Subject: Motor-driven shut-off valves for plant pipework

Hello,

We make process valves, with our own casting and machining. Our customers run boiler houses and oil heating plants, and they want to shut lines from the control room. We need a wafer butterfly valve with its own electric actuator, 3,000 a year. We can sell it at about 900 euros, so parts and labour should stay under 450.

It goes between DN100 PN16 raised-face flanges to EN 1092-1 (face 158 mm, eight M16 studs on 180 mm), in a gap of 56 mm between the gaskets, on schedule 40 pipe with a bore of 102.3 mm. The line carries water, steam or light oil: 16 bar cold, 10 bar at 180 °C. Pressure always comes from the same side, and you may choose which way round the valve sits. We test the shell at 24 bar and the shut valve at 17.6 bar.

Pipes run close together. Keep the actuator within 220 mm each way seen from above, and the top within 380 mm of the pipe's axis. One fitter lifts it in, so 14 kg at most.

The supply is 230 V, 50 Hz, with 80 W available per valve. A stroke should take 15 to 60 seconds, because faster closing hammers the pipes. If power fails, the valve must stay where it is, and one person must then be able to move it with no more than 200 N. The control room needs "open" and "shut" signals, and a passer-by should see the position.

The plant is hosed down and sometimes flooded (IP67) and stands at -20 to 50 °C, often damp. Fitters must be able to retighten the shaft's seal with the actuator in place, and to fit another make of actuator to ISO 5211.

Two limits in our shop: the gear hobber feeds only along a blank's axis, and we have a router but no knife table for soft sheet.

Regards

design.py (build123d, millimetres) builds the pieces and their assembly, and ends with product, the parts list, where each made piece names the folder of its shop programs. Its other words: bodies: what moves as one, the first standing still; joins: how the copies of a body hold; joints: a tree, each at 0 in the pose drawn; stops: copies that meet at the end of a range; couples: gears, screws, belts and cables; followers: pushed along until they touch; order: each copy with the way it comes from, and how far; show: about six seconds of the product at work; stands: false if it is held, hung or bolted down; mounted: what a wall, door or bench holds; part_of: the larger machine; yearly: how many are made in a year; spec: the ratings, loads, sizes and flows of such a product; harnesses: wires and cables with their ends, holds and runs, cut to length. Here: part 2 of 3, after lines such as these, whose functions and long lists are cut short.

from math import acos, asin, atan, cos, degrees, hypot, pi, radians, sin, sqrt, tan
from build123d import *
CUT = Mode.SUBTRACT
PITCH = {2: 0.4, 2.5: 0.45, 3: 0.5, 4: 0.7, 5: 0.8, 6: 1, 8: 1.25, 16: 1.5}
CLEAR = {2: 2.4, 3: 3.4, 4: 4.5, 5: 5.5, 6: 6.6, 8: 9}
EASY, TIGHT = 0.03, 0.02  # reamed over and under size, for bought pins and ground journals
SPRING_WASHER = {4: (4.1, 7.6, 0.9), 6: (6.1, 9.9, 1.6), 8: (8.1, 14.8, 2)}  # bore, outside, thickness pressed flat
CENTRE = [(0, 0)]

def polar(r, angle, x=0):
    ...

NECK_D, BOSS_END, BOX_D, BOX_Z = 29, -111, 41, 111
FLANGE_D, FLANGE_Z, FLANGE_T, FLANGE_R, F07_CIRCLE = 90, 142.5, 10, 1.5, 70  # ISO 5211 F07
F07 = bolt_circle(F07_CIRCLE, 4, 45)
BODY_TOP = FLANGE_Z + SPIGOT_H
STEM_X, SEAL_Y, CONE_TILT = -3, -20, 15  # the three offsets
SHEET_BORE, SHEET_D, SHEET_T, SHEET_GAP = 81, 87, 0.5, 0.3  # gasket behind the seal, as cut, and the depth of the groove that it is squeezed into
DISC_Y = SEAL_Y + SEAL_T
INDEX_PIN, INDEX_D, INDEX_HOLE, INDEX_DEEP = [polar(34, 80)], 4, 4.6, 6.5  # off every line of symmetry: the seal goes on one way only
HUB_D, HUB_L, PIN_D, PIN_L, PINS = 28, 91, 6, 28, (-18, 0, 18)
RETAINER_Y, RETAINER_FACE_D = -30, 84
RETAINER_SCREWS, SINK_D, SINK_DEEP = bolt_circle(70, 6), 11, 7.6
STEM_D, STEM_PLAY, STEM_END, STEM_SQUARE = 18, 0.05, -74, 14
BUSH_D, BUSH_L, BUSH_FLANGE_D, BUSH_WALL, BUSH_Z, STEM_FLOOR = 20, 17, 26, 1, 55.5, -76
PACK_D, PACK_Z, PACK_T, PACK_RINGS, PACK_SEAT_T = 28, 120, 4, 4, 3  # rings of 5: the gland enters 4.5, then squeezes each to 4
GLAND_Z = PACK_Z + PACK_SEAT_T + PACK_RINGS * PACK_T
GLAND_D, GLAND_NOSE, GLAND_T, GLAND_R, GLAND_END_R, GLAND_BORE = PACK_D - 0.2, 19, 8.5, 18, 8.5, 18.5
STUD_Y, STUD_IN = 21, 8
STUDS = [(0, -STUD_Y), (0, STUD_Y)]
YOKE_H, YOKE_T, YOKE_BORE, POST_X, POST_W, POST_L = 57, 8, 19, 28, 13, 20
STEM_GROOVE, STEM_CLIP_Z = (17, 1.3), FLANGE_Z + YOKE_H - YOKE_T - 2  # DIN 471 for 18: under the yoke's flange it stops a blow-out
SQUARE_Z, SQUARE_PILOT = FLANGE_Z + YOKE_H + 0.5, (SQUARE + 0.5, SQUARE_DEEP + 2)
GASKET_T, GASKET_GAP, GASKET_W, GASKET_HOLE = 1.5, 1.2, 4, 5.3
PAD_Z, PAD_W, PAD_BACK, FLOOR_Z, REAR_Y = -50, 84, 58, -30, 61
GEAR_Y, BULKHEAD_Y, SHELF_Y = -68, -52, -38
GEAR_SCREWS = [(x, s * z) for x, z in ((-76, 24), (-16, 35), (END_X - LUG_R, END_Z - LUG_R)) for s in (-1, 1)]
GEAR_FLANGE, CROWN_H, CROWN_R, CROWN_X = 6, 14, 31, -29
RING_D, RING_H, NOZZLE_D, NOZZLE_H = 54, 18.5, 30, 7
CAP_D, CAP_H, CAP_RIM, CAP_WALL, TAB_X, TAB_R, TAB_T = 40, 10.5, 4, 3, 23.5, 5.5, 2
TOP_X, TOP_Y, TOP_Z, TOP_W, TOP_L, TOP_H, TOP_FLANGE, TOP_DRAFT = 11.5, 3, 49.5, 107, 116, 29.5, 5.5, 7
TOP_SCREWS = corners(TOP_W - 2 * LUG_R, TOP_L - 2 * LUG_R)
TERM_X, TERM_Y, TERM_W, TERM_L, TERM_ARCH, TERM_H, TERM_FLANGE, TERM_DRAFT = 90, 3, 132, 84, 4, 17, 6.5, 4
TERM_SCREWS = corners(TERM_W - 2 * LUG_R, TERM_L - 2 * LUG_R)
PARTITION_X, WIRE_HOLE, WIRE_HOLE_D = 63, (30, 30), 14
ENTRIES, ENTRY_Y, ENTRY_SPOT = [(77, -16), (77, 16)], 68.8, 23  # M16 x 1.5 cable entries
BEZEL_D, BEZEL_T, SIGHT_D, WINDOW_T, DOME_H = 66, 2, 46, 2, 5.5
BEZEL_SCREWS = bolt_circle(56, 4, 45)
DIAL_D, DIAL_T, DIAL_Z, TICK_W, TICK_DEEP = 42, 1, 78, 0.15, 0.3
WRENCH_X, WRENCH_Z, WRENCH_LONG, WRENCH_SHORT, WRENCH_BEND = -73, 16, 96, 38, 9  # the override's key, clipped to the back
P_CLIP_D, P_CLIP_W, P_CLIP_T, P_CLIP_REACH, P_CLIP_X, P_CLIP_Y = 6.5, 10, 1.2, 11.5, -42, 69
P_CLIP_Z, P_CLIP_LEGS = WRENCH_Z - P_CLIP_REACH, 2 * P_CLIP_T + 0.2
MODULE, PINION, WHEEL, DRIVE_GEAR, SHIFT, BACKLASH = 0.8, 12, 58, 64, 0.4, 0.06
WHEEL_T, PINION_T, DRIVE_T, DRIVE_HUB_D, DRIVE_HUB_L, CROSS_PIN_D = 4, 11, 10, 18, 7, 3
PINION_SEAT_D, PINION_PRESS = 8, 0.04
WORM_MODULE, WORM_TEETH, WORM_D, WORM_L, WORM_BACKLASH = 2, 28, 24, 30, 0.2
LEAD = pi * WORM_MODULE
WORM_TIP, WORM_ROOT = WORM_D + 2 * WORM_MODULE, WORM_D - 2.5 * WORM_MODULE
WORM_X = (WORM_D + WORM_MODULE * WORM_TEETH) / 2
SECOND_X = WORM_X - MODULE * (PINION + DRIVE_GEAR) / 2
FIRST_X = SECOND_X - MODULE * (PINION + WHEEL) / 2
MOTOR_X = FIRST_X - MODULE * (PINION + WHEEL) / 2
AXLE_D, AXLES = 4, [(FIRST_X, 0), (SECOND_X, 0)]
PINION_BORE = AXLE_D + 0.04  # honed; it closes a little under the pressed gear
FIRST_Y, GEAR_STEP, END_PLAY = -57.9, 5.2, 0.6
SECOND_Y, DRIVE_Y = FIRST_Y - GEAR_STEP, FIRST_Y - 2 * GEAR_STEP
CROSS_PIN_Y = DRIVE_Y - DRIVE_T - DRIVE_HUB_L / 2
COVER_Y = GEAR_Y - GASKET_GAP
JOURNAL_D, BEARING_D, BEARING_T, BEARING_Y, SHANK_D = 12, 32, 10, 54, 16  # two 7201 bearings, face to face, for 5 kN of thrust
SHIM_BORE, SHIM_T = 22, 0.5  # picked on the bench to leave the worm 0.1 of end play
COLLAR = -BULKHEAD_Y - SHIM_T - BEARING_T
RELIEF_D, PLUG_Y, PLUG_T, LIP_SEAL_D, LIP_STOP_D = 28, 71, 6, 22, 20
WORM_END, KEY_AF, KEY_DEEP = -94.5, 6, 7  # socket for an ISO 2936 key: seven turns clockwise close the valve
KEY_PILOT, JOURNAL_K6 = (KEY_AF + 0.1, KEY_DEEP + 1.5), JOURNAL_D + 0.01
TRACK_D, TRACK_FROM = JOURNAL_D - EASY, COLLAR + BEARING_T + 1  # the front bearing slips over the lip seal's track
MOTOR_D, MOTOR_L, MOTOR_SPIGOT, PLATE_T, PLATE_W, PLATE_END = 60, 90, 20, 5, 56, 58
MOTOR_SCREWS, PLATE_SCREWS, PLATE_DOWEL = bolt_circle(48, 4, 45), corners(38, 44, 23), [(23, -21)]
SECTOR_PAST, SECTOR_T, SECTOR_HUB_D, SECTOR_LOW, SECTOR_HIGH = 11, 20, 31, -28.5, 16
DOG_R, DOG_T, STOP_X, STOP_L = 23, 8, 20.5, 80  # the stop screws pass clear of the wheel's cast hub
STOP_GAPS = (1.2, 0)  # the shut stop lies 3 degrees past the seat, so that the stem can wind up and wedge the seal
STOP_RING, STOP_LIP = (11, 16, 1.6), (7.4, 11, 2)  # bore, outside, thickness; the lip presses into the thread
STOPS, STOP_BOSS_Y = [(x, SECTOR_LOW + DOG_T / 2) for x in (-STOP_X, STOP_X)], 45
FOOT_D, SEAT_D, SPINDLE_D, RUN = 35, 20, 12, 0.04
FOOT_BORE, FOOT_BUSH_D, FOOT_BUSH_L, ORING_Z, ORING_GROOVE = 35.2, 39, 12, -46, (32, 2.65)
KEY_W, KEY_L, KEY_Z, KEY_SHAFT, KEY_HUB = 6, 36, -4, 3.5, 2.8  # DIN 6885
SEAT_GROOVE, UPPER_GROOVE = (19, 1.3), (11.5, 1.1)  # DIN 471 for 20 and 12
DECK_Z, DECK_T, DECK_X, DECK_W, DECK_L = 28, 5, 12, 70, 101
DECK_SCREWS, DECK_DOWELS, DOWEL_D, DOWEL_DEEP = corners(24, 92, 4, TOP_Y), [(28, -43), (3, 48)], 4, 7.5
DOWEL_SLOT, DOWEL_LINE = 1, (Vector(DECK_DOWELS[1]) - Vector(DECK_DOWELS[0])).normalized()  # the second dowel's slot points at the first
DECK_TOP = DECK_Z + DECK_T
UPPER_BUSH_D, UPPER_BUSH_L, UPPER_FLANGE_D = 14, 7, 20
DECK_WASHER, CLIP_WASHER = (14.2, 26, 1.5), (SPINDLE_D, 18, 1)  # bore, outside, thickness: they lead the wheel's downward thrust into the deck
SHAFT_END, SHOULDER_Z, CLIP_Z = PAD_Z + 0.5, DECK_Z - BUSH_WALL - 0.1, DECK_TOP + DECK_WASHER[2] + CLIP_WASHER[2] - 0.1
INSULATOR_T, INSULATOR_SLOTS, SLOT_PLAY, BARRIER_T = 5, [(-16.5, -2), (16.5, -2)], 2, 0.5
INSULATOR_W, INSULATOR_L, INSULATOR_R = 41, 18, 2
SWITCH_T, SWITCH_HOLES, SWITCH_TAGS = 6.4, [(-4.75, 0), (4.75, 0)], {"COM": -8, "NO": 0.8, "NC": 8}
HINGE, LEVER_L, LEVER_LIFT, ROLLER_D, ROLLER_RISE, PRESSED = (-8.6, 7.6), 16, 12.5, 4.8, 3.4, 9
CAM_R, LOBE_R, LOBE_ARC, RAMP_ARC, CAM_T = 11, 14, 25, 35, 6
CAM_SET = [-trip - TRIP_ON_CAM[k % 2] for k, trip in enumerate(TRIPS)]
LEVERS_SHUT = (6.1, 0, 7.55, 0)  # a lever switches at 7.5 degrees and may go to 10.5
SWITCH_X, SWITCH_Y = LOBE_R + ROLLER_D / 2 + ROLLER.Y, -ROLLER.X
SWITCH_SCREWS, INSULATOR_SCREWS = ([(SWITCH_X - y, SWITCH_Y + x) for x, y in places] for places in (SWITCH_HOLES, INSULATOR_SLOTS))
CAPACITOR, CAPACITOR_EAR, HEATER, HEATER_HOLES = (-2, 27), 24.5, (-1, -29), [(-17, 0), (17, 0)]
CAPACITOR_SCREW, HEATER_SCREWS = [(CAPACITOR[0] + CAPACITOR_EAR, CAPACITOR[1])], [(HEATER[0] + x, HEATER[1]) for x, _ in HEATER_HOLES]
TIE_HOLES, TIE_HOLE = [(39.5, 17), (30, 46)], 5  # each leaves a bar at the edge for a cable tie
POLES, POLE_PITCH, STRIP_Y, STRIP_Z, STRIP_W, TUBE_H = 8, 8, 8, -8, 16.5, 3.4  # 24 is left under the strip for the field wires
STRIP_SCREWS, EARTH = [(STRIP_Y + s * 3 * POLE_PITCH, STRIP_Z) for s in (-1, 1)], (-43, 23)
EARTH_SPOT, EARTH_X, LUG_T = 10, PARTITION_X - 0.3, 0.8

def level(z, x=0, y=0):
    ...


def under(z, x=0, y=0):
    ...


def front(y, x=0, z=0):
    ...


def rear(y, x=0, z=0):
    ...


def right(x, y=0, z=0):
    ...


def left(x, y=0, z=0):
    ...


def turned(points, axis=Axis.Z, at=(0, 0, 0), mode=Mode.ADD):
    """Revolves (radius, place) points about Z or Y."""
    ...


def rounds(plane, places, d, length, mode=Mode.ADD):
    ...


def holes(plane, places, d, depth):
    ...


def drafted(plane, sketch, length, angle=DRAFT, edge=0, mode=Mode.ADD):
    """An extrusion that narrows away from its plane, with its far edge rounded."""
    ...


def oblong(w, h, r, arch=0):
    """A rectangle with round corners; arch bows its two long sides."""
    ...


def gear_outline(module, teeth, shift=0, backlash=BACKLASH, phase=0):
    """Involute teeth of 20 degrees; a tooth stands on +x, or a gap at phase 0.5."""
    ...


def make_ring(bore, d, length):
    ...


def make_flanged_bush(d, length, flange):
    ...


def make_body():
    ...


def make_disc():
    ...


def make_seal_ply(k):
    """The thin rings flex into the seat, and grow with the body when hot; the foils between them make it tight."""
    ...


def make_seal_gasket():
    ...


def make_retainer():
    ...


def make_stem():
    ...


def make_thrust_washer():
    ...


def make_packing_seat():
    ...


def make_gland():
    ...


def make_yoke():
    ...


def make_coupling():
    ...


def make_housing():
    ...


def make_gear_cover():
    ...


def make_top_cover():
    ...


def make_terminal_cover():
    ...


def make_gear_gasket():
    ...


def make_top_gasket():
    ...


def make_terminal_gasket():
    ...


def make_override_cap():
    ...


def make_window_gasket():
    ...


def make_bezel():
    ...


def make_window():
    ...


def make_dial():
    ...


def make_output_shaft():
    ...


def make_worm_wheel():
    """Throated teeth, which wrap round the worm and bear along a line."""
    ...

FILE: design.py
def make_worm():
    """One right-hand start, 4.8 degrees: it locks itself. Its +z is the actuator's front."""
    # The flanks are nitrided, which hardly moves them, and polished in place of grinding
    journal, shank, tip, root = JOURNAL_K6 / 2, SHANK_D / 2, WORM_TIP / 2, WORM_ROOT / 2
    tail, nose, run = -BEARING_Y - BEARING_T, -WORM_END, WORM_L / 2 + tip - shank
    gap = [(r, LEAD / 4 + (r - WORM_D / 2) * tan(radians(20))) for r in (root, tip + 0.3)]
    with BuildPart() as one_turn:
        with BuildSketch(Plane.XZ):
            Polygon(*[(r, -w) for r, w in gap], *gap[::-1], align=None)
        sweep(path=Edge.make_helix(LEAD, LEAD, WORM_D / 2), is_frenet=True)
    with BuildPart() as worm:
        turned([(0, tail), (journal - 0.5, tail), (journal, tail + 0.5), (journal, -BEARING_Y), (shank, -BEARING_Y), (shank, -run),
                (tip, -WORM_L / 2), (tip, WORM_L / 2), (shank, run), (shank, COLLAR), (journal, COLLAR), (journal, TRACK_FROM),
                (TRACK_D / 2, TRACK_FROM), (TRACK_D / 2, nose - 1), (journal - 0.5, nose), (0, nose)])
        for k in range(-4, 3):
            add(Pos(0, 0, (k + 0.5) * LEAD) * one_turn.part, mode=CUT)
        holes(level(nose), CENTRE, *KEY_PILOT)
        with BuildSketch(level(nose)):
            RegularPolygon((KEY_AF + RUN) / 2, 6, major_radius=False)
        extrude(amount=-KEY_DEEP, mode=CUT)
        holes(right(shank, 0, -CROSS_PIN_Y), CENTRE, CROSS_PIN_D, SHANK_D)
    return worm.part


def make_cluster_gear():
    with BuildPart() as gear:
        extrude(gear_outline(MODULE, WHEEL, -SHIFT, phase=0.5), WHEEL_T, dir=(0, 0, 1))
        holes(level(WHEEL_T), CENTRE, PINION_SEAT_D, WHEEL_T)
    return gear.part


def make_cluster_pinion():
    with BuildPart() as pinion:
        rounds(Plane.XY, CENTRE, PINION_SEAT_D + PINION_PRESS, WHEEL_T)
        chamfer(pinion.edges().sort_by(Axis.Z)[0], 0.3)
        extrude(level(WHEEL_T) * gear_outline(MODULE, PINION, SHIFT), PINION_T, dir=(0, 0, 1))
        holes(level(WHEEL_T + PINION_T), CENTRE, PINION_BORE, WHEEL_T + PINION_T)
    return pinion.part


def make_drive_gear():
    with BuildPart() as gear:
        extrude(gear_outline(MODULE, DRIVE_GEAR, -SHIFT, phase=0.5), DRIVE_T, dir=(0, 0, 1))
        rounds(level(DRIVE_T), CENTRE, DRIVE_HUB_D, DRIVE_HUB_L)
        holes(level(DRIVE_T + DRIVE_HUB_L), CENTRE, JOURNAL_D, DRIVE_T + DRIVE_HUB_L)
        holes(right(DRIVE_HUB_D / 2, 0, DRIVE_Y - CROSS_PIN_Y), CENTRE, CROSS_PIN_D, DRIVE_HUB_D)
    return gear.part


def plate_blank():
    with BuildPart() as plate:
        extrude(level(0, (MOTOR_X + PLATE_END) / 2) * oblong(PLATE_END - MOTOR_X, PLATE_W, 3), PLATE_T)
        rounds(level(0, MOTOR_X), CENTRE, MOTOR_D + 4, PLATE_T)
        holes(level(PLATE_T, WORM_X), CENTRE, JOURNAL_D + 2, PLATE_T)  # round it, the shim holds the bearing's outer ring
        holes(level(PLATE_T), PLATE_SCREWS, CLEAR[5], PLATE_T)
    return plate.part


def make_motor_plate():
    with BuildPart() as plate:
        add(plate_blank())
        holes(level(PLATE_T, MOTOR_X), CENTRE, MOTOR_SPIGOT, PLATE_T)
        holes(level(PLATE_T, FIRST_X), CENTRE, AXLE_D - TIGHT, PLATE_T)
        holes(level(PLATE_T), AXLES[1:] + PLATE_DOWEL, AXLE_D + EASY, PLATE_T)  # they place the plate, and the two axles place the cover
        with Locations(level(PLATE_T, MOTOR_X)), Locations(*MOTOR_SCREWS):
            CounterSinkHole(CLEAR[4] / 2, 4.5, counter_sink_angle=90)
    return plate.part


def deck_blank():
    with BuildPart() as deck:
        extrude(level(0, DECK_X, TOP_Y) * oblong(DECK_W, DECK_L, 5), DECK_T)
        holes(level(DECK_T), DECK_SCREWS, CLEAR[5], DECK_T)
        holes(level(DECK_T), TIE_HOLES, TIE_HOLE, DECK_T)
    return deck.part


def make_deck():
    with BuildPart() as deck:
        add(deck_blank())
        for places, d in ((CENTRE, UPPER_BUSH_D), (DECK_DOWELS[:1], DOWEL_D + EASY), (INSULATOR_SCREWS + HEATER_SCREWS, 3), (CAPACITOR_SCREW, 4)):
            holes(level(DECK_T), places, d, DECK_T)
        with BuildSketch(Plane(DECK_DOWELS[1], DOWEL_LINE, (0, 0, 1))):
            SlotCenterToCenter(DOWEL_SLOT, DOWEL_D + EASY)
        extrude(amount=DECK_T, mode=CUT)
    return deck.part


def make_insulator():
    """It carries the switches, and slides toward the cams until the lobes press them midway between trip and stop."""
    with BuildPart() as pad:
        with BuildSketch():
            with Locations((0, INSULATOR_SLOTS[0][1])):
                RectangleRounded(INSULATOR_W, INSULATOR_L, INSULATOR_R)
            with Locations(*INSULATOR_SLOTS):
                SlotCenterToCenter(SLOT_PLAY, CLEAR[3], rotation=90, mode=CUT)
        extrude(amount=INSULATOR_T)
        holes(level(INSULATOR_T), SWITCH_HOLES, 2, INSULATOR_T)
    return pad.part


def make_switch_barrier():
    """Between the mains switches and the signal switches: 11 of creepage from tag to tag."""
    with BuildPart() as barrier:
        extrude(level(0, 0, -3) * oblong(25, 21, 2), BARRIER_T)
        holes(level(BARRIER_T), SWITCH_HOLES, 3, BARRIER_T)
    return barrier.part


def cam_blank():
    with BuildSketch() as outline:
        with BuildLine():
            CenterArc((0, 0), LOBE_R, 0, LOBE_ARC)
            Line(polar(LOBE_R, LOBE_ARC), polar(CAM_R, LOBE_ARC + RAMP_ARC))
            CenterArc((0, 0), CAM_R, LOBE_ARC + RAMP_ARC, 360 - LOBE_ARC - 2 * RAMP_ARC)
            Line(polar(CAM_R, -RAMP_ARC), polar(LOBE_R, 0))
        make_face()
    with BuildPart() as cam:
        drafted(Plane.XY, outline.sketch, CAM_T, 1)
    return cam.part


def make_cam():
    with BuildPart() as cam:
        add(cam_blank())
        holes(level(CAM_T), CENTRE, SPINDLE_D, CAM_T)
        holes(left(-CAM_R, 0, CAM_T / 2), CENTRE, 3, CAM_R)
    return cam.part


# ---- Bought parts

def hexagon(z, flats, length, mode=Mode.ADD):
    with BuildSketch(level(z)) as outline:
        RegularPolygon(flats / 2, 6, major_radius=False)
    extrude(outline.sketch, length, mode=mode)


def hex_head(flats, high):
    r, ch = flats / 2, 0.06 * flats
    turned([(0, 0), (r, 0), (1.16 * r, ch), (1.16 * r, high - ch), (r, high), (0, high)])
    hexagon(0, flats, high, Mode.INTERSECT)


def shank(m, length):
    turned([(0, 0), (m / 2, 0), (m / 2, 0.1 * m - length), (0.4 * m, -length), (0, -length)])


def make_cap_screw(m, length):
    head, key = {2: (3.8, 1.5), 5: (8.5, 4), 6: (10, 5)}[m]
    with BuildPart() as screw:
        turned([(0, 0), (head / 2, 0), (head / 2, 0.9 * m), (0.45 * head, m), (0, m)])
        hexagon(m, key, -0.55 * m, CUT)
        shank(m, length)
    return screw.part


def make_round_screw(m, length, head, high, key=0):
    """A button head with its key, or a pan head with a cross."""
    with BuildPart() as screw:
        rounds(Plane.XY, CENTRE, head, high)
        fillet(screw.edges().group_by(Axis.Z)[-1], 0.6 * high)
        if key:
            hexagon(high, key, -0.6 * high, CUT)
        else:
            with BuildSketch(level(high)):
                Rectangle(m, m / 4)
                Rectangle(m / 4, m)
            extrude(amount=-0.6 * high, mode=CUT)
        shank(m, length)
    return screw.part


def make_motor_screw():
    with BuildPart() as screw:
        turned([(0, 0), (4.48, 0), (2, -2.48), (0, -2.48)])
        shank(4, 10)
        hexagon(0, 2.5, -1.8, CUT)
    return screw.part


def make_stud(m, length, key=0):
    with BuildPart() as stud:
        shank(m, length)
        if key:
            hexagon(0, key, -key, CUT)
    return stud.part


def make_bolt(length):
    with BuildPart() as bolt:
        hex_head(13, 5.3)
        shank(8, length)
    return bolt.part


def make_nut():
    with BuildPart() as nut:
        hex_head(13, 6.8)
        holes(level(6.8), CENTRE, 8, 6.8)
    return nut.part


def make_spring_washer(m):
    with BuildPart() as washer:
        add(make_ring(*SPRING_WASHER[m]))
        Box(2 * m, 0.4, m, rotation=(30, 0, 0), align=(Align.MIN, Align.CENTER, Align.CENTER), mode=CUT)
    return washer.part


def make_pin(d, length):
    with BuildPart() as pin:
        rounds(Plane.XY, CENTRE, d, length)
        chamfer(pin.edges().filter_by(GeomType.CIRCLE), d / 10)
    return pin.part


def make_spring_pin():
    with BuildPart() as pin:
        add(Pos(0, 0, -16) * make_pin(CROSS_PIN_D, 16))
        holes(Plane.XY, CENTRE, CROSS_PIN_D - 1.2, 16)
        Box(0.36, CROSS_PIN_D, 16, align=(Align.CENTER, Align.MAX, Align.MAX), mode=CUT)
    return pin.part


def make_circlip(bore, thick, lug):
    with BuildPart() as clip:
        with BuildSketch():
            Circle(bore / 2 + 0.55 * lug)
            Rectangle(3 * lug, bore, align=(Align.CENTER, Align.MAX))
            Circle(bore / 2 + lug, mode=Mode.INTERSECT)
            Circle(bore / 2, mode=CUT)
            Rectangle(lug, bore, align=(Align.CENTER, Align.MAX), mode=CUT)
        extrude(amount=thick)
    return clip.part


def make_key():
    with BuildPart() as key:
        with BuildSketch():
            SlotOverall(KEY_L, KEY_W)
        extrude(amount=KEY_W)
    return key.part


def make_bearing_ring(d, race):
    with BuildPart() as ring:
        turned([(d / 2, 0), (race, 0), (race, 3.2), (race + 3, 6.8), (race + 3, BEARING_T), (d / 2, BEARING_T)])
    return ring.part


def make_wrench():
    long, short = WRENCH_LONG - KEY_AF / 2, WRENCH_SHORT - KEY_AF / 2
    with BuildPart() as wrench:
        with BuildLine() as path:
            FilletPolyline((long, 0), (0, 0), (0, short), radius=WRENCH_BEND)
        with BuildSketch(right(long)):
            RegularPolygon(KEY_AF / 2, 6, major_radius=False, rotation=30)
        sweep(path=path.line)
    return wrench.part


def make_p_clip():
    r, bend, end = (P_CLIP_D + P_CLIP_T) / 2, 1 + P_CLIP_T / 2, P_CLIP_REACH + P_CLIP_W / 2
    middle, upper = r + P_CLIP_T / 2, P_CLIP_LEGS - P_CLIP_T / 2
    fall = degrees(asin((middle - upper - bend) / (r + bend)))
    x, _ = polar(r + bend, fall)
    with BuildPart() as band:
        with BuildLine(Plane.XZ) as path:
            Line((end, P_CLIP_T / 2), (0, P_CLIP_T / 2))
            CenterArc((0, middle), r, -90, -270 - fall)
            CenterArc((x, upper + bend), bend, 180 - fall, 90 + fall)
            Line((x, upper), (end, upper))
        with BuildSketch(left(end, 0, P_CLIP_T / 2)):
            Rectangle(P_CLIP_W, P_CLIP_T)
        sweep(path=path.line)
        holes(level(P_CLIP_LEGS, P_CLIP_REACH), CENTRE, 4.4, P_CLIP_LEGS)
    return band.part


def make_o_ring():
    with BuildPart() as ring:
        Torus(ORING_GROOVE[0] / 2 + 1, 1)
    return ring.part


def make_lip_seal():
    r, lip = LIP_SEAL_D / 2 + 0.1, JOURNAL_D / 2 - 0.2
    with BuildPart() as seal:
        turned([(r, 0), (r, 7), (lip + 1, 7), (lip, 2), (lip, 1), (lip + 1.8, 1), (lip + 2.2, 5.5), (r - 1.5, 5.5), (r - 1.5, 0)])
    return seal.part


def make_end_plug():
    with BuildPart() as plug:
        rounds(Plane.XY, CENTRE, RELIEF_D + 0.08, -PLUG_T)
        holes(Plane.XY, CENTRE, RELIEF_D - 2, PLUG_T - 1)
    return plug.part


def make_motor():
    with BuildPart() as motor:
        rounds(Plane.XY, CENTRE, MOTOR_D, -MOTOR_L)
        fillet(motor.edges().group_by(Axis.Z)[0], 3)
        rounds(Plane.XY, CENTRE, MOTOR_SPIGOT - RUN, 3)
        holes(level(3), CENTRE, 8 + RUN, 30)
        holes(Plane.XY, MOTOR_SCREWS, 4, 8)
    return motor.part


def make_motor_shaft():
    with BuildPart() as shaft:
        rounds(level(-27), CENTRE, 8, 27 + PLATE_T + 0.5)
        extrude(level(PLATE_T + 0.5) * gear_outline(MODULE, PINION, SHIFT), WHEEL_T + 1, dir=(0, 0, 1))
    return shaft.part


def make_switch_case():
    with BuildPart() as case:
        extrude(level(0, 0, 2.2) * oblong(19.8, 10.2, 0.4), SWITCH_T)
        holes(level(SWITCH_T), SWITCH_HOLES, 2.35, SWITCH_T)
        with Locations((-2.5, 5.9, SWITCH_T / 2)):
            Box(2.9, 2.8, 2.1, mode=CUT)  # the plunger's guide
        with Locations((*HINGE, SWITCH_T / 2)):
            Cylinder(0.65, 3.8, mode=CUT)
    return case.part


def make_switch_lever():
    """Lever, roller and plunger."""
    with BuildPart() as lever:
        with Locations(Pos(*HINGE, SWITCH_T / 2) * Rot(0, 0, LEVER_LIFT)):
            Cylinder(0.6, 3.6)
            Box(LEVER_L, 0.3, 3.6, align=(Align.MIN, Align.CENTER, Align.CENTER))
            with Locations(*[(LEVER_L, -0.15, z) for z in (-1.65, 1.65)]):
                Box(2, ROLLER_RISE + 0.9, 0.3, align=(Align.CENTER, Align.MIN, Align.CENTER))
            with Locations((LEVER_L, ROLLER_RISE)):
                Cylinder(ROLLER_D / 2, 3)
                Cylinder(0.6, 4)
        rounds(rear(6.3, -2.5, SWITCH_T / 2), CENTRE, 2, 2.55)
    return lever.part


def make_switch_terminals():
    with BuildPart() as tags:
        with Locations(*[(x, -6.1, SWITCH_T / 2) for x in SWITCH_TAGS.values()]):
            Box(0.5, 6.4, 3.2)
    return tags.part


def make_capacitor():
    with BuildPart() as capacitor:
        extrude(oblong(37, 23, 1), 13)
        extrude(level(0, 23) * oblong(13, 12, 4), 2.5)
        holes(level(2.5, CAPACITOR_EAR), CENTRE, 4.3, 2.5)
    return capacitor.part


def make_heater():
    with BuildPart() as heater:
        extrude(oblong(42, 12, 2), 2)
        extrude(oblong(26, 12, 1), 12)
        holes(level(2), HEATER_HOLES, CLEAR[3], 2)
    return heater.part


POLE_X = [(k - (POLES - 1) / 2) * POLE_PITCH for k in range(POLES)]
CLAMPS = [(x, y) for x in POLE_X for y in (-4.2, 4.2)]


def make_terminal_strip():
    with BuildPart() as strip:
        extrude(oblong(POLES * POLE_PITCH - 3, 5.1, 1), 2.5)
        with Locations(*[(x, 0, 3.2) for x in POLE_X]):
            Box(POLE_PITCH - 1, STRIP_W, 6.4)
        rounds(Plane.XY, CLAMPS, 6.1, 13)
        holes(front(-STRIP_W / 2), [(x, TUBE_H) for x in POLE_X], 4.4, STRIP_W)
        holes(level(13), CLAMPS, 4.3, 13 - TUBE_H)
        fixings = [(y - STRIP_Y, 0) for y, _ in STRIP_SCREWS]
        holes(level(13), fixings, 2.7, 13)
        holes(level(13), fixings, 5.4, 6.6)
    return strip.part


def make_terminal_tubes():
    with BuildPart() as tubes:
        rounds(front(6.25), [(x, TUBE_H) for x in POLE_X], 4.4, 12.5)
        holes(front(-STRIP_W / 2), [(x, TUBE_H) for x in POLE_X], 2.8, STRIP_W)
        holes(level(13), CLAMPS, 2.5, 13 - TUBE_H)
    return tubes.part


def make_terminal_screws():
    with BuildPart() as screws:
        rounds(level(4.8), CLAMPS, 2.5, 5)
        rounds(level(11.5), CLAMPS, 4, -1.75)
        with Locations(*[(x, y, 11.5) for x, y in CLAMPS]):
            Box(5, 0.8, 1.8, mode=CUT)
    return screws.part


def make_cable_gland():
    with BuildPart() as gland:
        turned([(0, -8), (8, -8), (8, 0), (7.6, 0), (7.6, 5.5), (10.6, 5.5), (10.6, 19), (7.6, 25), (0, 25)])
        hexagon(0, 19, 3.5)
        holes(level(25), CENTRE, 9.6, 33)
    return gland.part


# ---- Places in the product: the stem stands on the z axis

PIPE_Z = -BOSS_END
WORM_Z = PIPE_Z + FLANGE_Z + YOKE_H - PAD_Z
VALVE, STEM, DRIVE = Pos(-STEM_X, 0, PIPE_Z), Pos(0, 0, PIPE_Z), Pos(0, 0, WORM_Z)
SQUEEZE = (GASKET_T - GASKET_GAP) / 2
LID_Z, LID_X = TOP_Z + GASKET_GAP, TERM_X + GASKET_GAP
WINDOW_Z = LID_Z + TOP_H + GASKET_GAP
GLAND_TOP = GLAND_Z + GLAND_NOSE + GLAND_T
SWITCH_Z = [DECK_TOP + INSULATOR_T + k * SWITCH_T + k // 2 * BARRIER_T for k in range(4)]
CAMS = [DRIVE * Pos(0, 0, z + (SWITCH_T - CAM_T) / 2) * Rot(0, 0, angle) for z, angle in zip(SWITCH_Z, CAM_SET)]
SWITCHES = [DRIVE * Pos(SWITCH_X, SWITCH_Y, z) * Rot(0, 0, 90) for z in SWITCH_Z]
PIVOT = Pos(*HINGE, SWITCH_T / 2)
LEVERS = [(place * PIVOT, angle) for place, angle in zip(SWITCHES, LEVERS_SHUT)]


def on(plane, part, places=CENTRE, frame=DRIVE):
    return [frame * plane.location * Pos(*place) * part for place in places]


if __name__ == "__main__":
    nut, lock_m8, cover_screw, cam = make_nut(), make_spring_washer(8), make_cap_screw(5, 16), make_cam()
    gear, pinion, thrust_washer = make_cluster_gear(), make_cluster_pinion(), make_thrust_washer()
    clusters = [DRIVE * front(y, x).location for x, y in ((FIRST_X, FIRST_Y), (SECOND_X, SECOND_Y))]
    stem_bush, packing = make_flanged_bush(BUSH_D, BUSH_L, BUSH_FLANGE_D), make_ring(STEM_D - STEM_PLAY, PACK_D, PACK_T)
    inner_ring, outer_ring = make_bearing_ring(JOURNAL_D, 9), make_bearing_ring(BEARING_D, 9 + EASY)
    switch, lever, tags = make_switch_case(), make_switch_lever(), make_switch_terminals()
    stop_screw, pan_m3, pan_m4 = make_bolt(STOP_L), make_round_screw(3, 6, 5.6, 2.4), make_round_screw(4, 8, 8, 3.1)
    bearings = [DRIVE * back.location for back in (front(BEARING_Y + BEARING_T, WORM_X), rear(BULKHEAD_Y + SHIM_T, WORM_X))]
    assembly = Compound(children=[
        VALVE * make_body(),  # Body-1
        *[STEM * flat.location * stem_bush for flat in (level(-BUSH_Z), under(BUSH_Z))],  # Stem bush
        VALVE * make_disc(),  # Disc-1
        *on(front(DISC_Y + INDEX_DEEP), make_pin(INDEX_D, 10), INDEX_PIN, VALVE),  # Seal pin
        VALVE * front(DISC_Y + (SHEET_T + SHEET_GAP) / 2).location * make_seal_gasket(),  # Seal gasket-1
        VALVE * make_seal_ply(0),  # Seal ring-1
        VALVE * make_seal_ply(1),  # Front seal foil-1
        VALVE * make_seal_ply(2),  # Middle seal ring-1
        VALVE * make_seal_ply(3),  # Back seal foil-1
        VALVE * make_seal_ply(4),  # Back seal ring-1
        VALVE * front(SEAL_Y).location * make_retainer(),  # Retainer-1
        *on(front(RETAINER_Y + SINK_DEEP), make_spring_washer(6), RETAINER_SCREWS, VALVE),  # Retainer washer
        *on(front(RETAINER_Y + SINK_DEEP - SPRING_WASHER[6][2]), make_cap_screw(6, 14), RETAINER_SCREWS, VALVE),  # Retainer screw
        STEM * make_stem(),  # Stem-1
        *on(right(-HUB_D / 2), make_pin(PIN_D, PIN_L), [(0, z) for z in PINS], STEM),  # Disc pin
        *[STEM * end.location * thrust_washer for end in (under(-HUB_L / 2), level(HUB_L / 2))],  # Thrust washer
        STEM * Pos(0, 0, STEM_CLIP_Z) * make_circlip(STEM_GROOVE[0], 1.2, 3.9),  # Stem circlip-1
        STEM * Pos(0, 0, PACK_Z) * make_packing_seat(),  # Packing seat-1
        *[STEM * Pos(0, 0, PACK_Z + PACK_SEAT_T + k * PACK_T) * packing for k in range(PACK_RINGS)],  # Packing ring
        STEM * Pos(0, 0, GLAND_Z) * make_gland(),  # Gland-1
        *on(level(BODY_TOP - STUD_IN + 38), make_stud(8, 38), STUDS, STEM),  # Gland stud
        *on(level(GLAND_TOP), make_ring(8.4, 16, 1.6), STUDS, STEM),  # Gland washer
        *on(level(GLAND_TOP + 1.6), nut, STUDS, STEM),  # Gland nut
        STEM * Pos(0, 0, FLANGE_Z) * make_yoke(),  # Yoke-1
        *on(under(FLANGE_Z - FLANGE_T), make_bolt(30), F07, STEM),  # Yoke bolt
        *on(level(FLANGE_Z + YOKE_T), lock_m8, F07, STEM),  # Yoke washer
        *on(level(FLANGE_Z + YOKE_T + SPRING_WASHER[8][2]), nut, F07, STEM),  # Yoke nut
        STEM * Pos(0, 0, SQUARE_Z) * make_coupling(),  # Coupling-1
        *on(under(PAD_Z - YOKE_T), lock_m8, F07),  # Actuator washer
        *on(under(PAD_Z - YOKE_T - SPRING_WASHER[8][2]), make_bolt(20), F07),  # Actuator bolt
        DRIVE * make_housing(),  # Housing-1
        *on(under(FLOOR_Z), make_ring(FOOT_D, FOOT_BUSH_D + 0.04, FOOT_BUSH_L)),  # Lower bush
        *on(rear(PLUG_Y, WORM_X), make_end_plug()),  # End plug
        DRIVE * make_output_shaft(),  # Output shaft-1
        *on(level(ORING_Z), make_o_ring()),  # Output O-ring
        *on(right(SEAT_D / 2 - KEY_SHAFT, 0, KEY_Z), Rot(0, 0, 90) * make_key()),  # Wheel key
        DRIVE * make_worm_wheel(),  # Worm wheel-1
        *on(level(SECTOR_HIGH), make_circlip(SEAT_GROOVE[0], 1.2, 4)),  # Wheel circlip
        *on(front(0, WORM_X), make_worm()),  # Worm
        *[place * inner_ring for place in bearings],  # Bearing inner ring
        *[place * outer_ring for place in bearings],  # Bearing outer ring
        *on(rear(BULKHEAD_Y, WORM_X), make_ring(SHIM_BORE, BEARING_D - 0.1, SHIM_T)),  # Bearing shim
        *[DRIVE * rear(STOP_L + gap, *at).location * stop_screw for at, gap in zip(STOPS, STOP_GAPS)],  # Stop screw
        *on(front(REAR_Y + STOP_RING[2]), make_ring(*STOP_RING), STOPS),  # Stop sealing washer
        *on(front(REAR_Y + (STOP_RING[2] + STOP_LIP[2]) / 2), make_ring(*STOP_LIP), STOPS),  # Stop sealing lip
        *on(front(REAR_Y + STOP_RING[2] + 6.8), nut, STOPS),  # Stop lock nut
        *on(front(BULKHEAD_Y), make_motor_plate()),  # Motor plate
        *on(front(BULKHEAD_Y - PLATE_T), make_cap_screw(5, 14), PLATE_SCREWS),  # Plate screw
        *on(front(BULKHEAD_Y - PLATE_T + 12), make_pin(DOWEL_D, 12), PLATE_DOWEL),  # Plate dowel
        *on(front(BULKHEAD_Y, MOTOR_X), make_motor()),  # Motor
        *on(front(BULKHEAD_Y, MOTOR_X), make_motor_shaft()),  # Motor pinion
        *on(front(BULKHEAD_Y - PLATE_T, MOTOR_X), make_motor_screw(), MOTOR_SCREWS),  # Motor screw
        *on(front(BULKHEAD_Y, FIRST_X), make_pin(AXLE_D, 24)),  # First axle
        *on(front(BULKHEAD_Y + 10, SECOND_X), make_pin(AXLE_D, 40)),  # Second axle
        *on(front(BULKHEAD_Y - PLATE_T, FIRST_X), make_ring(4.3, 9, 0.8)),  # Gear washer
        *on(front(BULKHEAD_Y - PLATE_T, SECOND_X), make_ring(4.3, 8, 6)),  # Gear spacer
        *[place * gear for place in clusters],  # Cluster gear
        *[place * pinion for place in clusters],  # Cluster pinion
        *on(front(DRIVE_Y, WORM_X), make_drive_gear()),  # Drive gear
        *on(right(WORM_X + 8, CROSS_PIN_Y), make_spring_pin()),  # Spring pin
        *on(level(DECK_Z), make_deck()),  # Deck
        *on(under(DECK_Z), make_flanged_bush(UPPER_BUSH_D, UPPER_BUSH_L, UPPER_FLANGE_D)),  # Upper bush
        *on(level(DECK_TOP), make_ring(*DECK_WASHER)),  # Shaft thrust washer
        *on(level(DECK_TOP + DECK_WASHER[2]), make_ring(*CLIP_WASHER)),  # Shaft shim
        *on(level(CLIP_Z + 0.1), make_circlip(UPPER_GROOVE[0], 1, 3.3)),  # Shaft circlip
        *on(level(DECK_TOP - 12), make_pin(DOWEL_D, 12), DECK_DOWELS),  # Deck dowel
        *on(level(DECK_TOP), cover_screw, DECK_SCREWS),  # Deck screw
        SWITCHES[0] * Pos(0, 0, -INSULATOR_T) * make_insulator(),  # Insulator-1
        *on(level(SWITCH_Z[0]), make_ring(3.2, 7, 0.5), INSULATOR_SCREWS),  # Insulator washer
        *on(level(SWITCH_Z[0] + 0.5), make_round_screw(3, 10, 5.6, 2.4), INSULATOR_SCREWS),  # Insulator screw
        SWITCHES[1] * Pos(0, 0, SWITCH_T) * make_switch_barrier(),  # Switch barrier-1
        *[place * switch for place in SWITCHES],  # Microswitch
        *[place * Rot(0, 0, -angle) * PIVOT.inverse() * lever for place, angle in LEVERS],  # Switch lever
        *[place * tags for place in SWITCHES],  # Switch terminals
        *on(level(SWITCH_Z[-1] + SWITCH_T), make_cap_screw(2, 30), SWITCH_SCREWS),  # Switch screw
        *[place * cam for place in CAMS],  # Cam
        *[place * left((RUN - SPINDLE_D) / 2 - 4, 0, CAM_T / 2).location * make_stud(3, 4, 1.5) for place in CAMS],  # Cam set screw
        *on(level(DECK_TOP, *CAPACITOR), make_capacitor()),  # Capacitor
        *on(level(DECK_TOP + 2.5), pan_m4, CAPACITOR_SCREW),  # Capacitor screw
        *on(level(DECK_TOP, *HEATER), make_heater()),  # Heater
        *on(level(DECK_TOP + 2), pan_m3, HEATER_SCREWS),  # Heater screw
        *on(right(PARTITION_X, STRIP_Y, STRIP_Z), make_terminal_strip()),  # Terminal strip
        *on(right(PARTITION_X, STRIP_Y, STRIP_Z), make_terminal_tubes()),  # Terminal tubes
        *on(right(PARTITION_X, STRIP_Y, STRIP_Z), make_terminal_screws()),  # Terminal screws
        *on(right(PARTITION_X + 6.4), make_round_screw(2.5, 10, 5, 2.1), STRIP_SCREWS),  # Strip screw
        *on(right(EARTH_X + LUG_T, *EARTH), make_spring_washer(4)),  # Earth washer
        *on(right(EARTH_X + LUG_T + SPRING_WASHER[4][2], *EARTH), pan_m4),  # Earth screw
        *[DRIVE * rear(ENTRY_Y, *at).location * make_cable_gland() for at in ENTRIES],  # Cable gland
        *on(level(DIAL_Z), make_dial()),  # Dial
        *on(level(DIAL_Z + DIAL_T), pan_m4),  # Dial screw
        *on(front(GEAR_Y + SQUEEZE), make_gear_gasket()),  # Gear gasket
        *on(front(COVER_Y), make_gear_cover()),  # Gear cover
        *on(front(COVER_Y - GEAR_FLANGE), cover_screw, GEAR_SCREWS),  # Gear cover screw
        *on(front(COVER_Y - RING_H, WORM_X), make_lip_seal()),  # Lip seal
        *on(front(COVER_Y - RING_H, WORM_X), make_override_cap()),  # Override cap
        *on(front(COVER_Y - RING_H - TAB_T, WORM_X + TAB_X), pan_m3),  # Tab screw
        *on(level(TOP_Z - SQUEEZE, TOP_X, TOP_Y), make_top_gasket()),  # Top gasket
        *on(level(LID_Z, TOP_X, TOP_Y), make_top_cover()),  # Top cover
        *on(level(LID_Z + TOP_FLANGE, TOP_X, TOP_Y), cover_screw, TOP_SCREWS),  # Top cover screw
        *on(level(LID_Z + TOP_H - SQUEEZE), make_window_gasket()),  # Window gasket
        *on(level(WINDOW_Z), make_window()),  # Window
        *on(level(WINDOW_Z + WINDOW_T), make_bezel()),  # Bezel
        *on(level(WINDOW_Z + WINDOW_T + BEZEL_T), make_round_screw(3, 10, 5.7, 1.65, 2), BEZEL_SCREWS),  # Bezel screw
        *on(right(TERM_X - SQUEEZE, TERM_Y), make_terminal_gasket()),  # Terminal gasket
        *on(right(LID_X, TERM_Y), make_terminal_cover()),  # Terminal cover
        *on(right(LID_X + TERM_FLANGE, TERM_Y), cover_screw, TERM_SCREWS),  # Terminal cover screw
        *on(rear(P_CLIP_Y, P_CLIP_X, WRENCH_Z), Rot(0, 0, 90) * make_p_clip()),  # Wrench clip
        *on(rear(P_CLIP_Y + P_CLIP_LEGS, P_CLIP_X, P_CLIP_Z), make_ring(4.3, 9, 0.8)),  # Clip washer
        *on(rear(P_CLIP_Y + P_CLIP_LEGS + 0.8, P_CLIP_X, P_CLIP_Z), make_round_screw(4, 10, 8, 3.1)),  # Clip screw
        *on(rear(P_CLIP_Y + P_CLIP_T + P_CLIP_D / 2, WRENCH_X, WRENCH_Z), make_wrench()),  # Hex wrench
    ])


def made(name, material, finish, **more):
    return {name: {"folder": name.lower().replace(" ", "_"), "material": material, "finish": finish, **more}}


def bought(name, what, finish="stainless steel", **more):
    return {name: {"bought": what, "finish": finish, **more}}


def each(name, count):
    return [f"{name}-{k + 1}" for k in range(count)]


def put(copies, way, travel, **more):
    return {"put": [copies] if isinstance(copies, str) else copies, "from": way, "travel": travel, **more}


def from_side(copy, at, lift):
    return {"put": [copy], "path": [[0, 0, lift], [2 * at[0], 2 * at[1], 0]]}


def spot(x, y, z):
    """A point of the actuator, in the product."""
    return [x, y, WORM_Z + z]


UP, DOWN, FORE, AFT, RIGHT = [0, 0, 1], [0, 0, -1], [0, -1, 0], [0, 1, 0], [1, 0, 0]
INOX, A2, A4, BRIGHT, ALLOY, PAINT = "stainless steel 316", "stainless steel 304", "stainless steel 316", "stainless steel", "aluminium A380", "#e3e6e6 paint"
AGED = "stainless steel 17-4PH"  # bought aged to H1075
MOTOR = "reversible capacitor induction motor 230 V 20 W, 1300 rpm, 0.15 N m, 60 x 90, pinion shaft, with thermal cut-out"
SWITCH = "subminiature microswitch with lever, roller, 20 x 10, 5 A, solder"
LOCK_M8, BEARING = "spring lock washer M8, DIN 127 B, 8.1 x 14.8 x 2", "angular contact bearing 7201, 12 x 32 x 10, 40 deg"
LINED = "steel with bronze and PTFE lining"
THREAD_SEAL = "thread-sealing washer M8, nitrile lip bonded in a stainless ring"
STRIP = "terminal strip, 8 poles, 2.5 mm2, 450 V, 24 A"
WORM_TURN = 90 * WORM_TEETH
SECOND_TURN = WORM_TURN * DRIVE_GEAR / PINION
FIRST_TURN = SECOND_TURN * WHEEL / PINION
MOTOR_TURN = FIRST_TURN * WHEEL / PINION
SEAL = ["Seal ring-1", "Front seal foil-1", "Middle seal ring-1", "Back seal foil-1", "Back seal ring-1"]

SWITCH_JOBS = ["shut limit", "open limit", "shut signal", "open signal"]
STACK = [put([f"Microswitch-{n}", f"Switch lever-{n}", f"Switch terminals-{n}"], UP, 10) for n in (1, 2, 3, 4)]
TAG_X, STRIP_TOP, TUBE_X = SWITCH_X + 9.3, STRIP_Z + STRIP_W / 2, PARTITION_X + TUBE_H


def wire_end(copy, by, out, pins):
    middle = [sum(p[i] for p in pins.values()) / len(pins) for i in range(3)]
    return {"on": copy, "by": by, "at": middle, "out": out, "pins": pins}


def switch_end(k, *tags):
    return wire_end(f"Switch terminals-{k + 1}", "solder", RIGHT, {t: spot(TAG_X, SWITCH_Y + SWITCH_TAGS[t], SWITCH_Z[k] + SWITCH_T / 2) for t in tags})


def strip_end(*poles):
    return wire_end("Terminal tubes-1", "ferrule", UP, {str(n): spot(TUBE_X, STRIP_Y - POLE_X[n - 1], STRIP_TOP) for n in poles})


# Terminals: 1 neutral, 2 shut, 3 open, 4 signal common, 5 is open, 6 is shut, 7 heater, 8 earth
# Terminals 1 and 4 each take their two wires in one twin ferrule
# Fixed wiring: the control panel fuses the supply at 2 A and the signals at 3 A; motor and heater have their own cut-outs
LOOM = {
    "name": "Loom", "after": "Earth screw-1",
    "ends": {
        "strip": strip_end(1, 2, 3, 4, 5, 6, 7),
        "s1": switch_end(0, "COM", "NC"), "s2": switch_end(1, "COM", "NC"), "s3": switch_end(2, "COM", "NO"), "s4": switch_end(3, "COM", "NO"),
        "motor": wire_end("Motor-1", "lead", AFT, {pin: spot(MOTOR_X + x, BULKHEAD_Y + MOTOR_L, 8) for pin, x in (("N", 14), ("SHUT", 16), ("OPEN", 18))}),
        "capacitor": wire_end("Capacitor-1", "lead", AFT, {pin: spot(CAPACITOR[0] + x, CAPACITOR[1] + 11.5, DECK_TOP + 8) for pin, x in (("1", -9), ("2", 9))}),
        "heater": wire_end("Heater-1", "lead", RIGHT, {pin: spot(HEATER[0] + 13, HEATER[1] + y, DECK_TOP + 9) for pin, y in (("L", -1.5), ("N", 1.5))}),
    },
    "holds": {
        "fork": {"at": spot(52, WIRE_HOLE[0], 35), "along": [-1, 0, 0.6]},
        "side tie": {"tie": "Deck-1", "at": spot(TIE_HOLES[0][0] + TIE_HOLE, TIE_HOLES[0][1], DECK_TOP + 4.8), "along": FORE},
        "back tie": {"tie": "Deck-1", "at": spot(TIE_HOLES[1][0], TIE_HOLES[1][1] + TIE_HOLE, DECK_TOP + 3.3), "along": [-1, 0, 0]},
    },
    "runs": [
        {"via": ["strip", 68, spot(74, 22, 18), spot(70, *WIRE_HOLE), spot(61, *WIRE_HOLE), "fork"], "cover": "sleeve"},
        {"via": ["fork", 16, "side tie"], "cover": "sleeve"}, {"via": ["fork", 35, spot(43, 46, 38), "back tie"], "cover": "sleeve"},
        ["side tie", 36, spot(51, 0, 40), "s1"], ["side tie", 40, spot(52, 0, 46), "s2"],
        ["side tie", 47, spot(52, 0, 52), "s3"], ["side tie", 50, spot(50, 2, 58), "s4"],
        ["side tie", 80, spot(55, -5, 36), spot(48, -27, 40), "heater"],
        ["back tie", 41, spot(16, 50, 42), "capacitor"],
        ["back tie", 105, spot(14, 51, 45), spot(-22, 49, 44), spot(-30, 48, 25), "motor"],
    ],
    "wires": [
        ["N", "strip.1", "motor.N", "0.5 mm2 blue", 0.3], ["N", "strip.1", "heater.N", "0.5 mm2 blue", 0.02],
        ["L shut", "strip.2", "s1.COM", "0.5 mm2 black", 0.3], ["L open", "strip.3", "s2.COM", "0.5 mm2 red", 0.3],
        ["Shut winding", "s1.NC", "motor.SHUT", "0.5 mm2 grey", 0.3], ["Shut winding", "s1.NC", "capacitor.1", "0.5 mm2 grey", 0.15],
        ["Open winding", "s2.NC", "motor.OPEN", "0.5 mm2 white", 0.3], ["Open winding", "s2.NC", "capacitor.2", "0.5 mm2 white", 0.15],
        ["Signal common", "strip.4", "s3.COM", "0.5 mm2 orange", 3], ["Signal common", "strip.4", "s4.COM", "0.5 mm2 orange", 3],
        ["Is open", "s4.NO", "strip.5", "0.5 mm2 violet", 3], ["Is shut", "s3.NO", "strip.6", "0.5 mm2 pink", 3],
        ["L heater", "strip.7", "heater.L", "0.5 mm2 brown", 0.02],
    ],
}
# The covers are earthed through their screws, whose seats are masked from the coat. The ring lies between its bare spot face and the spring washer
EARTH_LEAD = {
    "name": "Earth lead", "after": "Earth screw-1",
    "ends": {"strip": strip_end(8), "stud": {"on": "Earth screw-1", "by": "ring M4", "at": spot(EARTH_X, *EARTH), "out": AFT, "row": RIGHT}},
    "runs": [["strip", 28, "stud"]],
    "wires": [["PE", "strip.8", "stud.1", "0.75 mm2 green-yellow"]],
}

product = {
    "name": "Electric wafer butterfly valve DN100 PN16",
    "yearly": 3000,
    "pieces": {
        **made("Body", INOX, BRIGHT), **made("Disc", INOX, BRIGHT), **made("Seal ring", INOX, BRIGHT), **made("Retainer", INOX, BRIGHT),
        **made("Middle seal ring", INOX, BRIGHT), **made("Back seal ring", INOX, BRIGHT),
        # Flexible graphite foil, routed where a knife would cut it
        **made("Front seal foil", "graphite", "dark grey"), **made("Back seal foil", "graphite", "dark grey"),
        **made("Seal gasket", "graphite", "dark grey"), **made("Switch barrier", "PC V0", "black plastic"),
        **made("Thrust washer", INOX, BRIGHT), **made("Packing seat", INOX, BRIGHT), **made("Gland", A2, BRIGHT), **made("Yoke", A2, BRIGHT),
        **made("Stem", AGED, BRIGHT), **made("Coupling", AGED, BRIGHT),
        **made("Housing", ALLOY, PAINT), **made("Gear cover", ALLOY, PAINT), **made("Top cover", ALLOY, PAINT), **made("Terminal cover", ALLOY, PAINT),
        **made("Gear gasket", "rubber NBR", "black rubber"), **made("Top gasket", "rubber NBR", "black rubber"),
        **made("Terminal gasket", "rubber NBR", "black rubber"), **made("Window gasket", "rubber NBR", "black rubber"),
        **made("Override cap", "rubber EPDM", "black rubber"), **made("Window", "PC", "clear"), **made("Bezel", A2, BRIGHT),
        **made("Dial", "aluminium 5052-H32", "aluminium"), **made("Output shaft", "alloy steel 42CrMo4", "zinc steel"),
        **made("Worm wheel", "bronze CuAl10", "bronze"), **made("Worm", "alloy steel 42CrMo4", "steel"), **made("Cluster gear", "sintered steel", "steel"),
        **made("Cluster pinion", "case-hardening steel 16MnCr5", "steel"),
        **made("Drive gear", "case-hardening steel 16MnCr5", "steel"), **made("Motor plate", "structural steel S355", "zinc steel"),
        **made("Deck", "aluminium 5052-H32", "aluminium"), **made("Insulator", "phenolic laminate", "brown plastic"), **made("Cam", "zinc", "zinc"),
        **bought("Stem bush", "flanged composite bush 18 x 20 x 17, flange 26, 316 backing with PTFE lining", material=A4, grams=9.2),
        **bought("Retainer screw", "ISO4762 M6x14", material=A4), **bought("Seal pin", "ISO2338 4x10", material=A4),
        **bought("Retainer washer", "spring lock washer M6, DIN 7980, square section, 6.1 x 9.9 x 1.6", material=A4, grams=0.5),
        **bought("Disc pin", "grooved pin ISO 8740 6 x 28", material=A4, grams=6.2),  # its three ridges stand out to 6.25 until it is driven
        **bought("Yoke washer", LOCK_M8, material=A2, grams=1.6), **bought("Actuator washer", LOCK_M8, material=A2, grams=1.6),
        **bought("Stem circlip", "shaft circlip DIN 471 18 x 1.2, groove 17 x 1.3", material="stainless spring steel 301", grams=1.1, flexible=True),
        # Drawn as the gland leaves them: a fifth lower than sold, and pressed out against stem and box
        **bought("Packing ring", "die-formed graphite packing ring 18 x 28 x 5", "dark grey", material="graphite", grams=3),
        **bought("Gland stud", "ROD M8x38", material=A2),  # stud DIN 938 M8 x 30, run tight onto the end of its thread
        **bought("Gland washer", "ISO7089 M8", material=A2), **bought("Gland nut", "ISO4032 M8", material=A2),
        **bought("Yoke bolt", "ISO4017 M8x30", material=A2), **bought("Yoke nut", "ISO4032 M8", material=A2), **bought("Actuator bolt", "ISO4017 M8x20", material=A2),
        **bought("Lower bush", "wrapped composite bush 35 x 39 x 12", "tin-plated steel", material=LINED, grams=21),
        **bought("Upper bush", "flanged composite bush 12 x 14 x 7, flange 20", "tin-plated steel", material=LINED, grams=3.4),
        **bought("Shaft thrust washer", "composite thrust washer 14 x 26 x 1.5", "tin-plated steel", material=LINED, grams=4.2),
        **bought("Shaft shim", "shim ring 12 x 18 x 1, steel, DIN 988", "steel", material="spring steel", grams=1.1),
        **bought("End plug", "push-in sealing cap DIN 443, 28", "zinc steel", material="steel DC01", grams=8),
        **bought("Output O-ring", "ORING 32x2", "black rubber", material="rubber NBR"),
        **bought("Wheel key", "parallel key DIN6885 A 6 x 6 x 36, steel C45", "steel", material="steel C45", grams=9.8),
        **bought("Wheel circlip", "shaft circlip DIN 471 20 x 1.2, groove 19 x 1.3", "blackened steel", material="spring steel", grams=1.3, flexible=True),
        **bought("Shaft circlip", "shaft circlip DIN 471 12 x 1, groove 11.5 x 1.1", "blackened steel", material="spring steel", grams=0.5, flexible=True),
        **bought("Bearing inner ring", BEARING, "steel", material="bearing steel 100Cr6", grams=13),
        **bought("Bearing outer ring", BEARING, "steel", material="bearing steel 100Cr6 ring and rolling elements, cage", grams=23),
        **bought("Bearing shim", "shim ring DIN 988 22 x 32 x 0.5", "steel", material="spring steel", grams=1.6),
        **bought("Stop screw", "ISO4017 M8x80", material=A2), **bought("Stop lock nut", "ISO4032 M8", material=A2),
        **bought("Stop sealing washer", THREAD_SEAL, material=A2, grams=1.3),
        **bought("Stop sealing lip", THREAD_SEAL, "black rubber", material="rubber NBR", grams=0.12),
        **bought("Motor", MOTOR, "dark grey paint", material="steel", grams=950,
                 threads=[{"male": False, "d": 4, "pitch": PITCH[4], "from": [x, y, 0], "to": [x, y, -8]} for x, y in MOTOR_SCREWS]),
        **bought("Motor pinion", MOTOR, "steel", material="steel C45", grams=20),
        **bought("Motor screw", "ISO10642 M4x10"), **bought("Plate screw", "ISO4762 M5x14"), **bought("Plate dowel", "ISO2338 4x12", "steel"),
        **bought("First axle", "hardened dowel pin ISO 8734 4 x 24", "steel", material="bearing steel 100Cr6", grams=2.3),
        **bought("Second axle", "hardened dowel pin ISO 8734 4 x 40", "steel", material="bearing steel 100Cr6", grams=3.9),
        **bought("Gear washer", "ISO7089 M4"), **bought("Gear spacer", "spacer sleeve 4.3 x 8 x 6", "brass", material="brass", grams=1.8),
        **bought("Spring pin", "slotted spring pin ISO 8752 3 x 16, heavy duty, 6.32 kN", "blackened steel", material="spring steel", grams=0.6),
        **bought("Deck dowel", "ISO2338 4x12", "steel"), **bought("Deck screw", "ISO4762 M5x16"),
        **bought("Microswitch", SWITCH, "black plastic", material="pbt", grams=1.3),
        **bought("Switch lever", SWITCH, material="stainless steel 301", grams=0.25),
        **bought("Switch terminals", SWITCH, "silver-plated", material="brass", grams=0.28),
        **bought("Switch screw", "ISO4762 M2x30"), **bought("Cam set screw", "ISO4026 M3x4"),
        **bought("Insulator screw", "ISO7045 M3x10"), **bought("Insulator washer", "ISO7089 M3"),
        **bought("Capacitor", "motor capacitor CBB61 1.2 uF 450 V, potted box with one ear and flying leads", "black plastic", material="abs filled with film and resin", grams=16),
        **bought("Heater", "anti-condensation PTC heater 230 V 4 W with thermostat and thermal fuse, leads", "aluminium", material="aluminium", grams=12),
        **bought("Capacitor screw", "ISO7045 M4x8"), **bought("Heater screw", "ISO7045 M3x6"),
        **bought("Terminal strip", STRIP, "white plastic", material="pa6", grams=7), **bought("Terminal tubes", STRIP, "brass", material="brass", grams=7.7),
        **bought("Terminal screws", STRIP, "zinc steel", material="zinc steel", grams=3),
        **bought("Strip screw", "ISO7045 M2.5x10"), **bought("Earth screw", "ISO7045 M4x8"),
        **bought("Earth washer", "spring lock washer M4, DIN 127 B, 4.1 x 7.6 x 0.9", material=A2, grams=0.2),
        **bought("Cable gland", "GLAND M16", "light grey plastic"), **bought("Dial screw", "ISO7045 M4x8"),
        **bought("Lip seal", "rotary shaft seal 12 x 22 x 7, type A, nbr", "black rubber", material="rubber NBR", grams=4),
        **bought("Gear cover screw", "ISO4762 M5x16", material=A2), **bought("Top cover screw", "ISO4762 M5x16", material=A2),
        **bought("Terminal cover screw", "ISO4762 M5x16", material=A2),
        **bought("Tab screw", "ISO7045 M3x6", material=A2), **bought("Bezel screw", "ISO7380 M3x10", material=A2),
        **bought("Hex wrench", "hexagon key ISO 2936, 6 across flats, 96 x 38", "zinc steel", material="chrome-vanadium steel, zinc plated", grams=30),
        **bought("Wrench clip", "nylon P-clip 6.5 mm, 10 wide, M4, black", "black plastic", material="pa6", grams=0.7, flexible=True),
        **bought("Clip washer", "ISO7089 M4", material=A2), **bought("Clip screw", "ISO7045 M4x10", material=A2),
    },
    "bodies": {
        "frame": ["Body-1"],
        "disc": ["Disc-1", "Seal pin-1", "Seal gasket-1", *SEAL, "Retainer-1", *each("Retainer washer", 6), *each("Retainer screw", 6),
                 "Stem-1", *each("Disc pin", 3), "Stem circlip-1", "Coupling-1", "Output shaft-1", "Output O-ring-1", "Wheel key-1", "Worm wheel-1",
                 *each("Thrust washer", 2), "Wheel circlip-1", "Shaft shim-1", "Shaft circlip-1", *each("Cam", 4), *each("Cam set screw", 4), "Dial-1", "Dial screw-1"],
        "worm": ["Worm-1", "Drive gear-1", "Spring pin-1", *each("Bearing inner ring", 2)],
        "second gear": ["Cluster gear-2", "Cluster pinion-2"], "first gear": ["Cluster gear-1", "Cluster pinion-1"], "rotor": ["Motor pinion-1"],
        **{job: [f"Switch lever-{k + 1}"] for k, job in enumerate(SWITCH_JOBS)},
    },
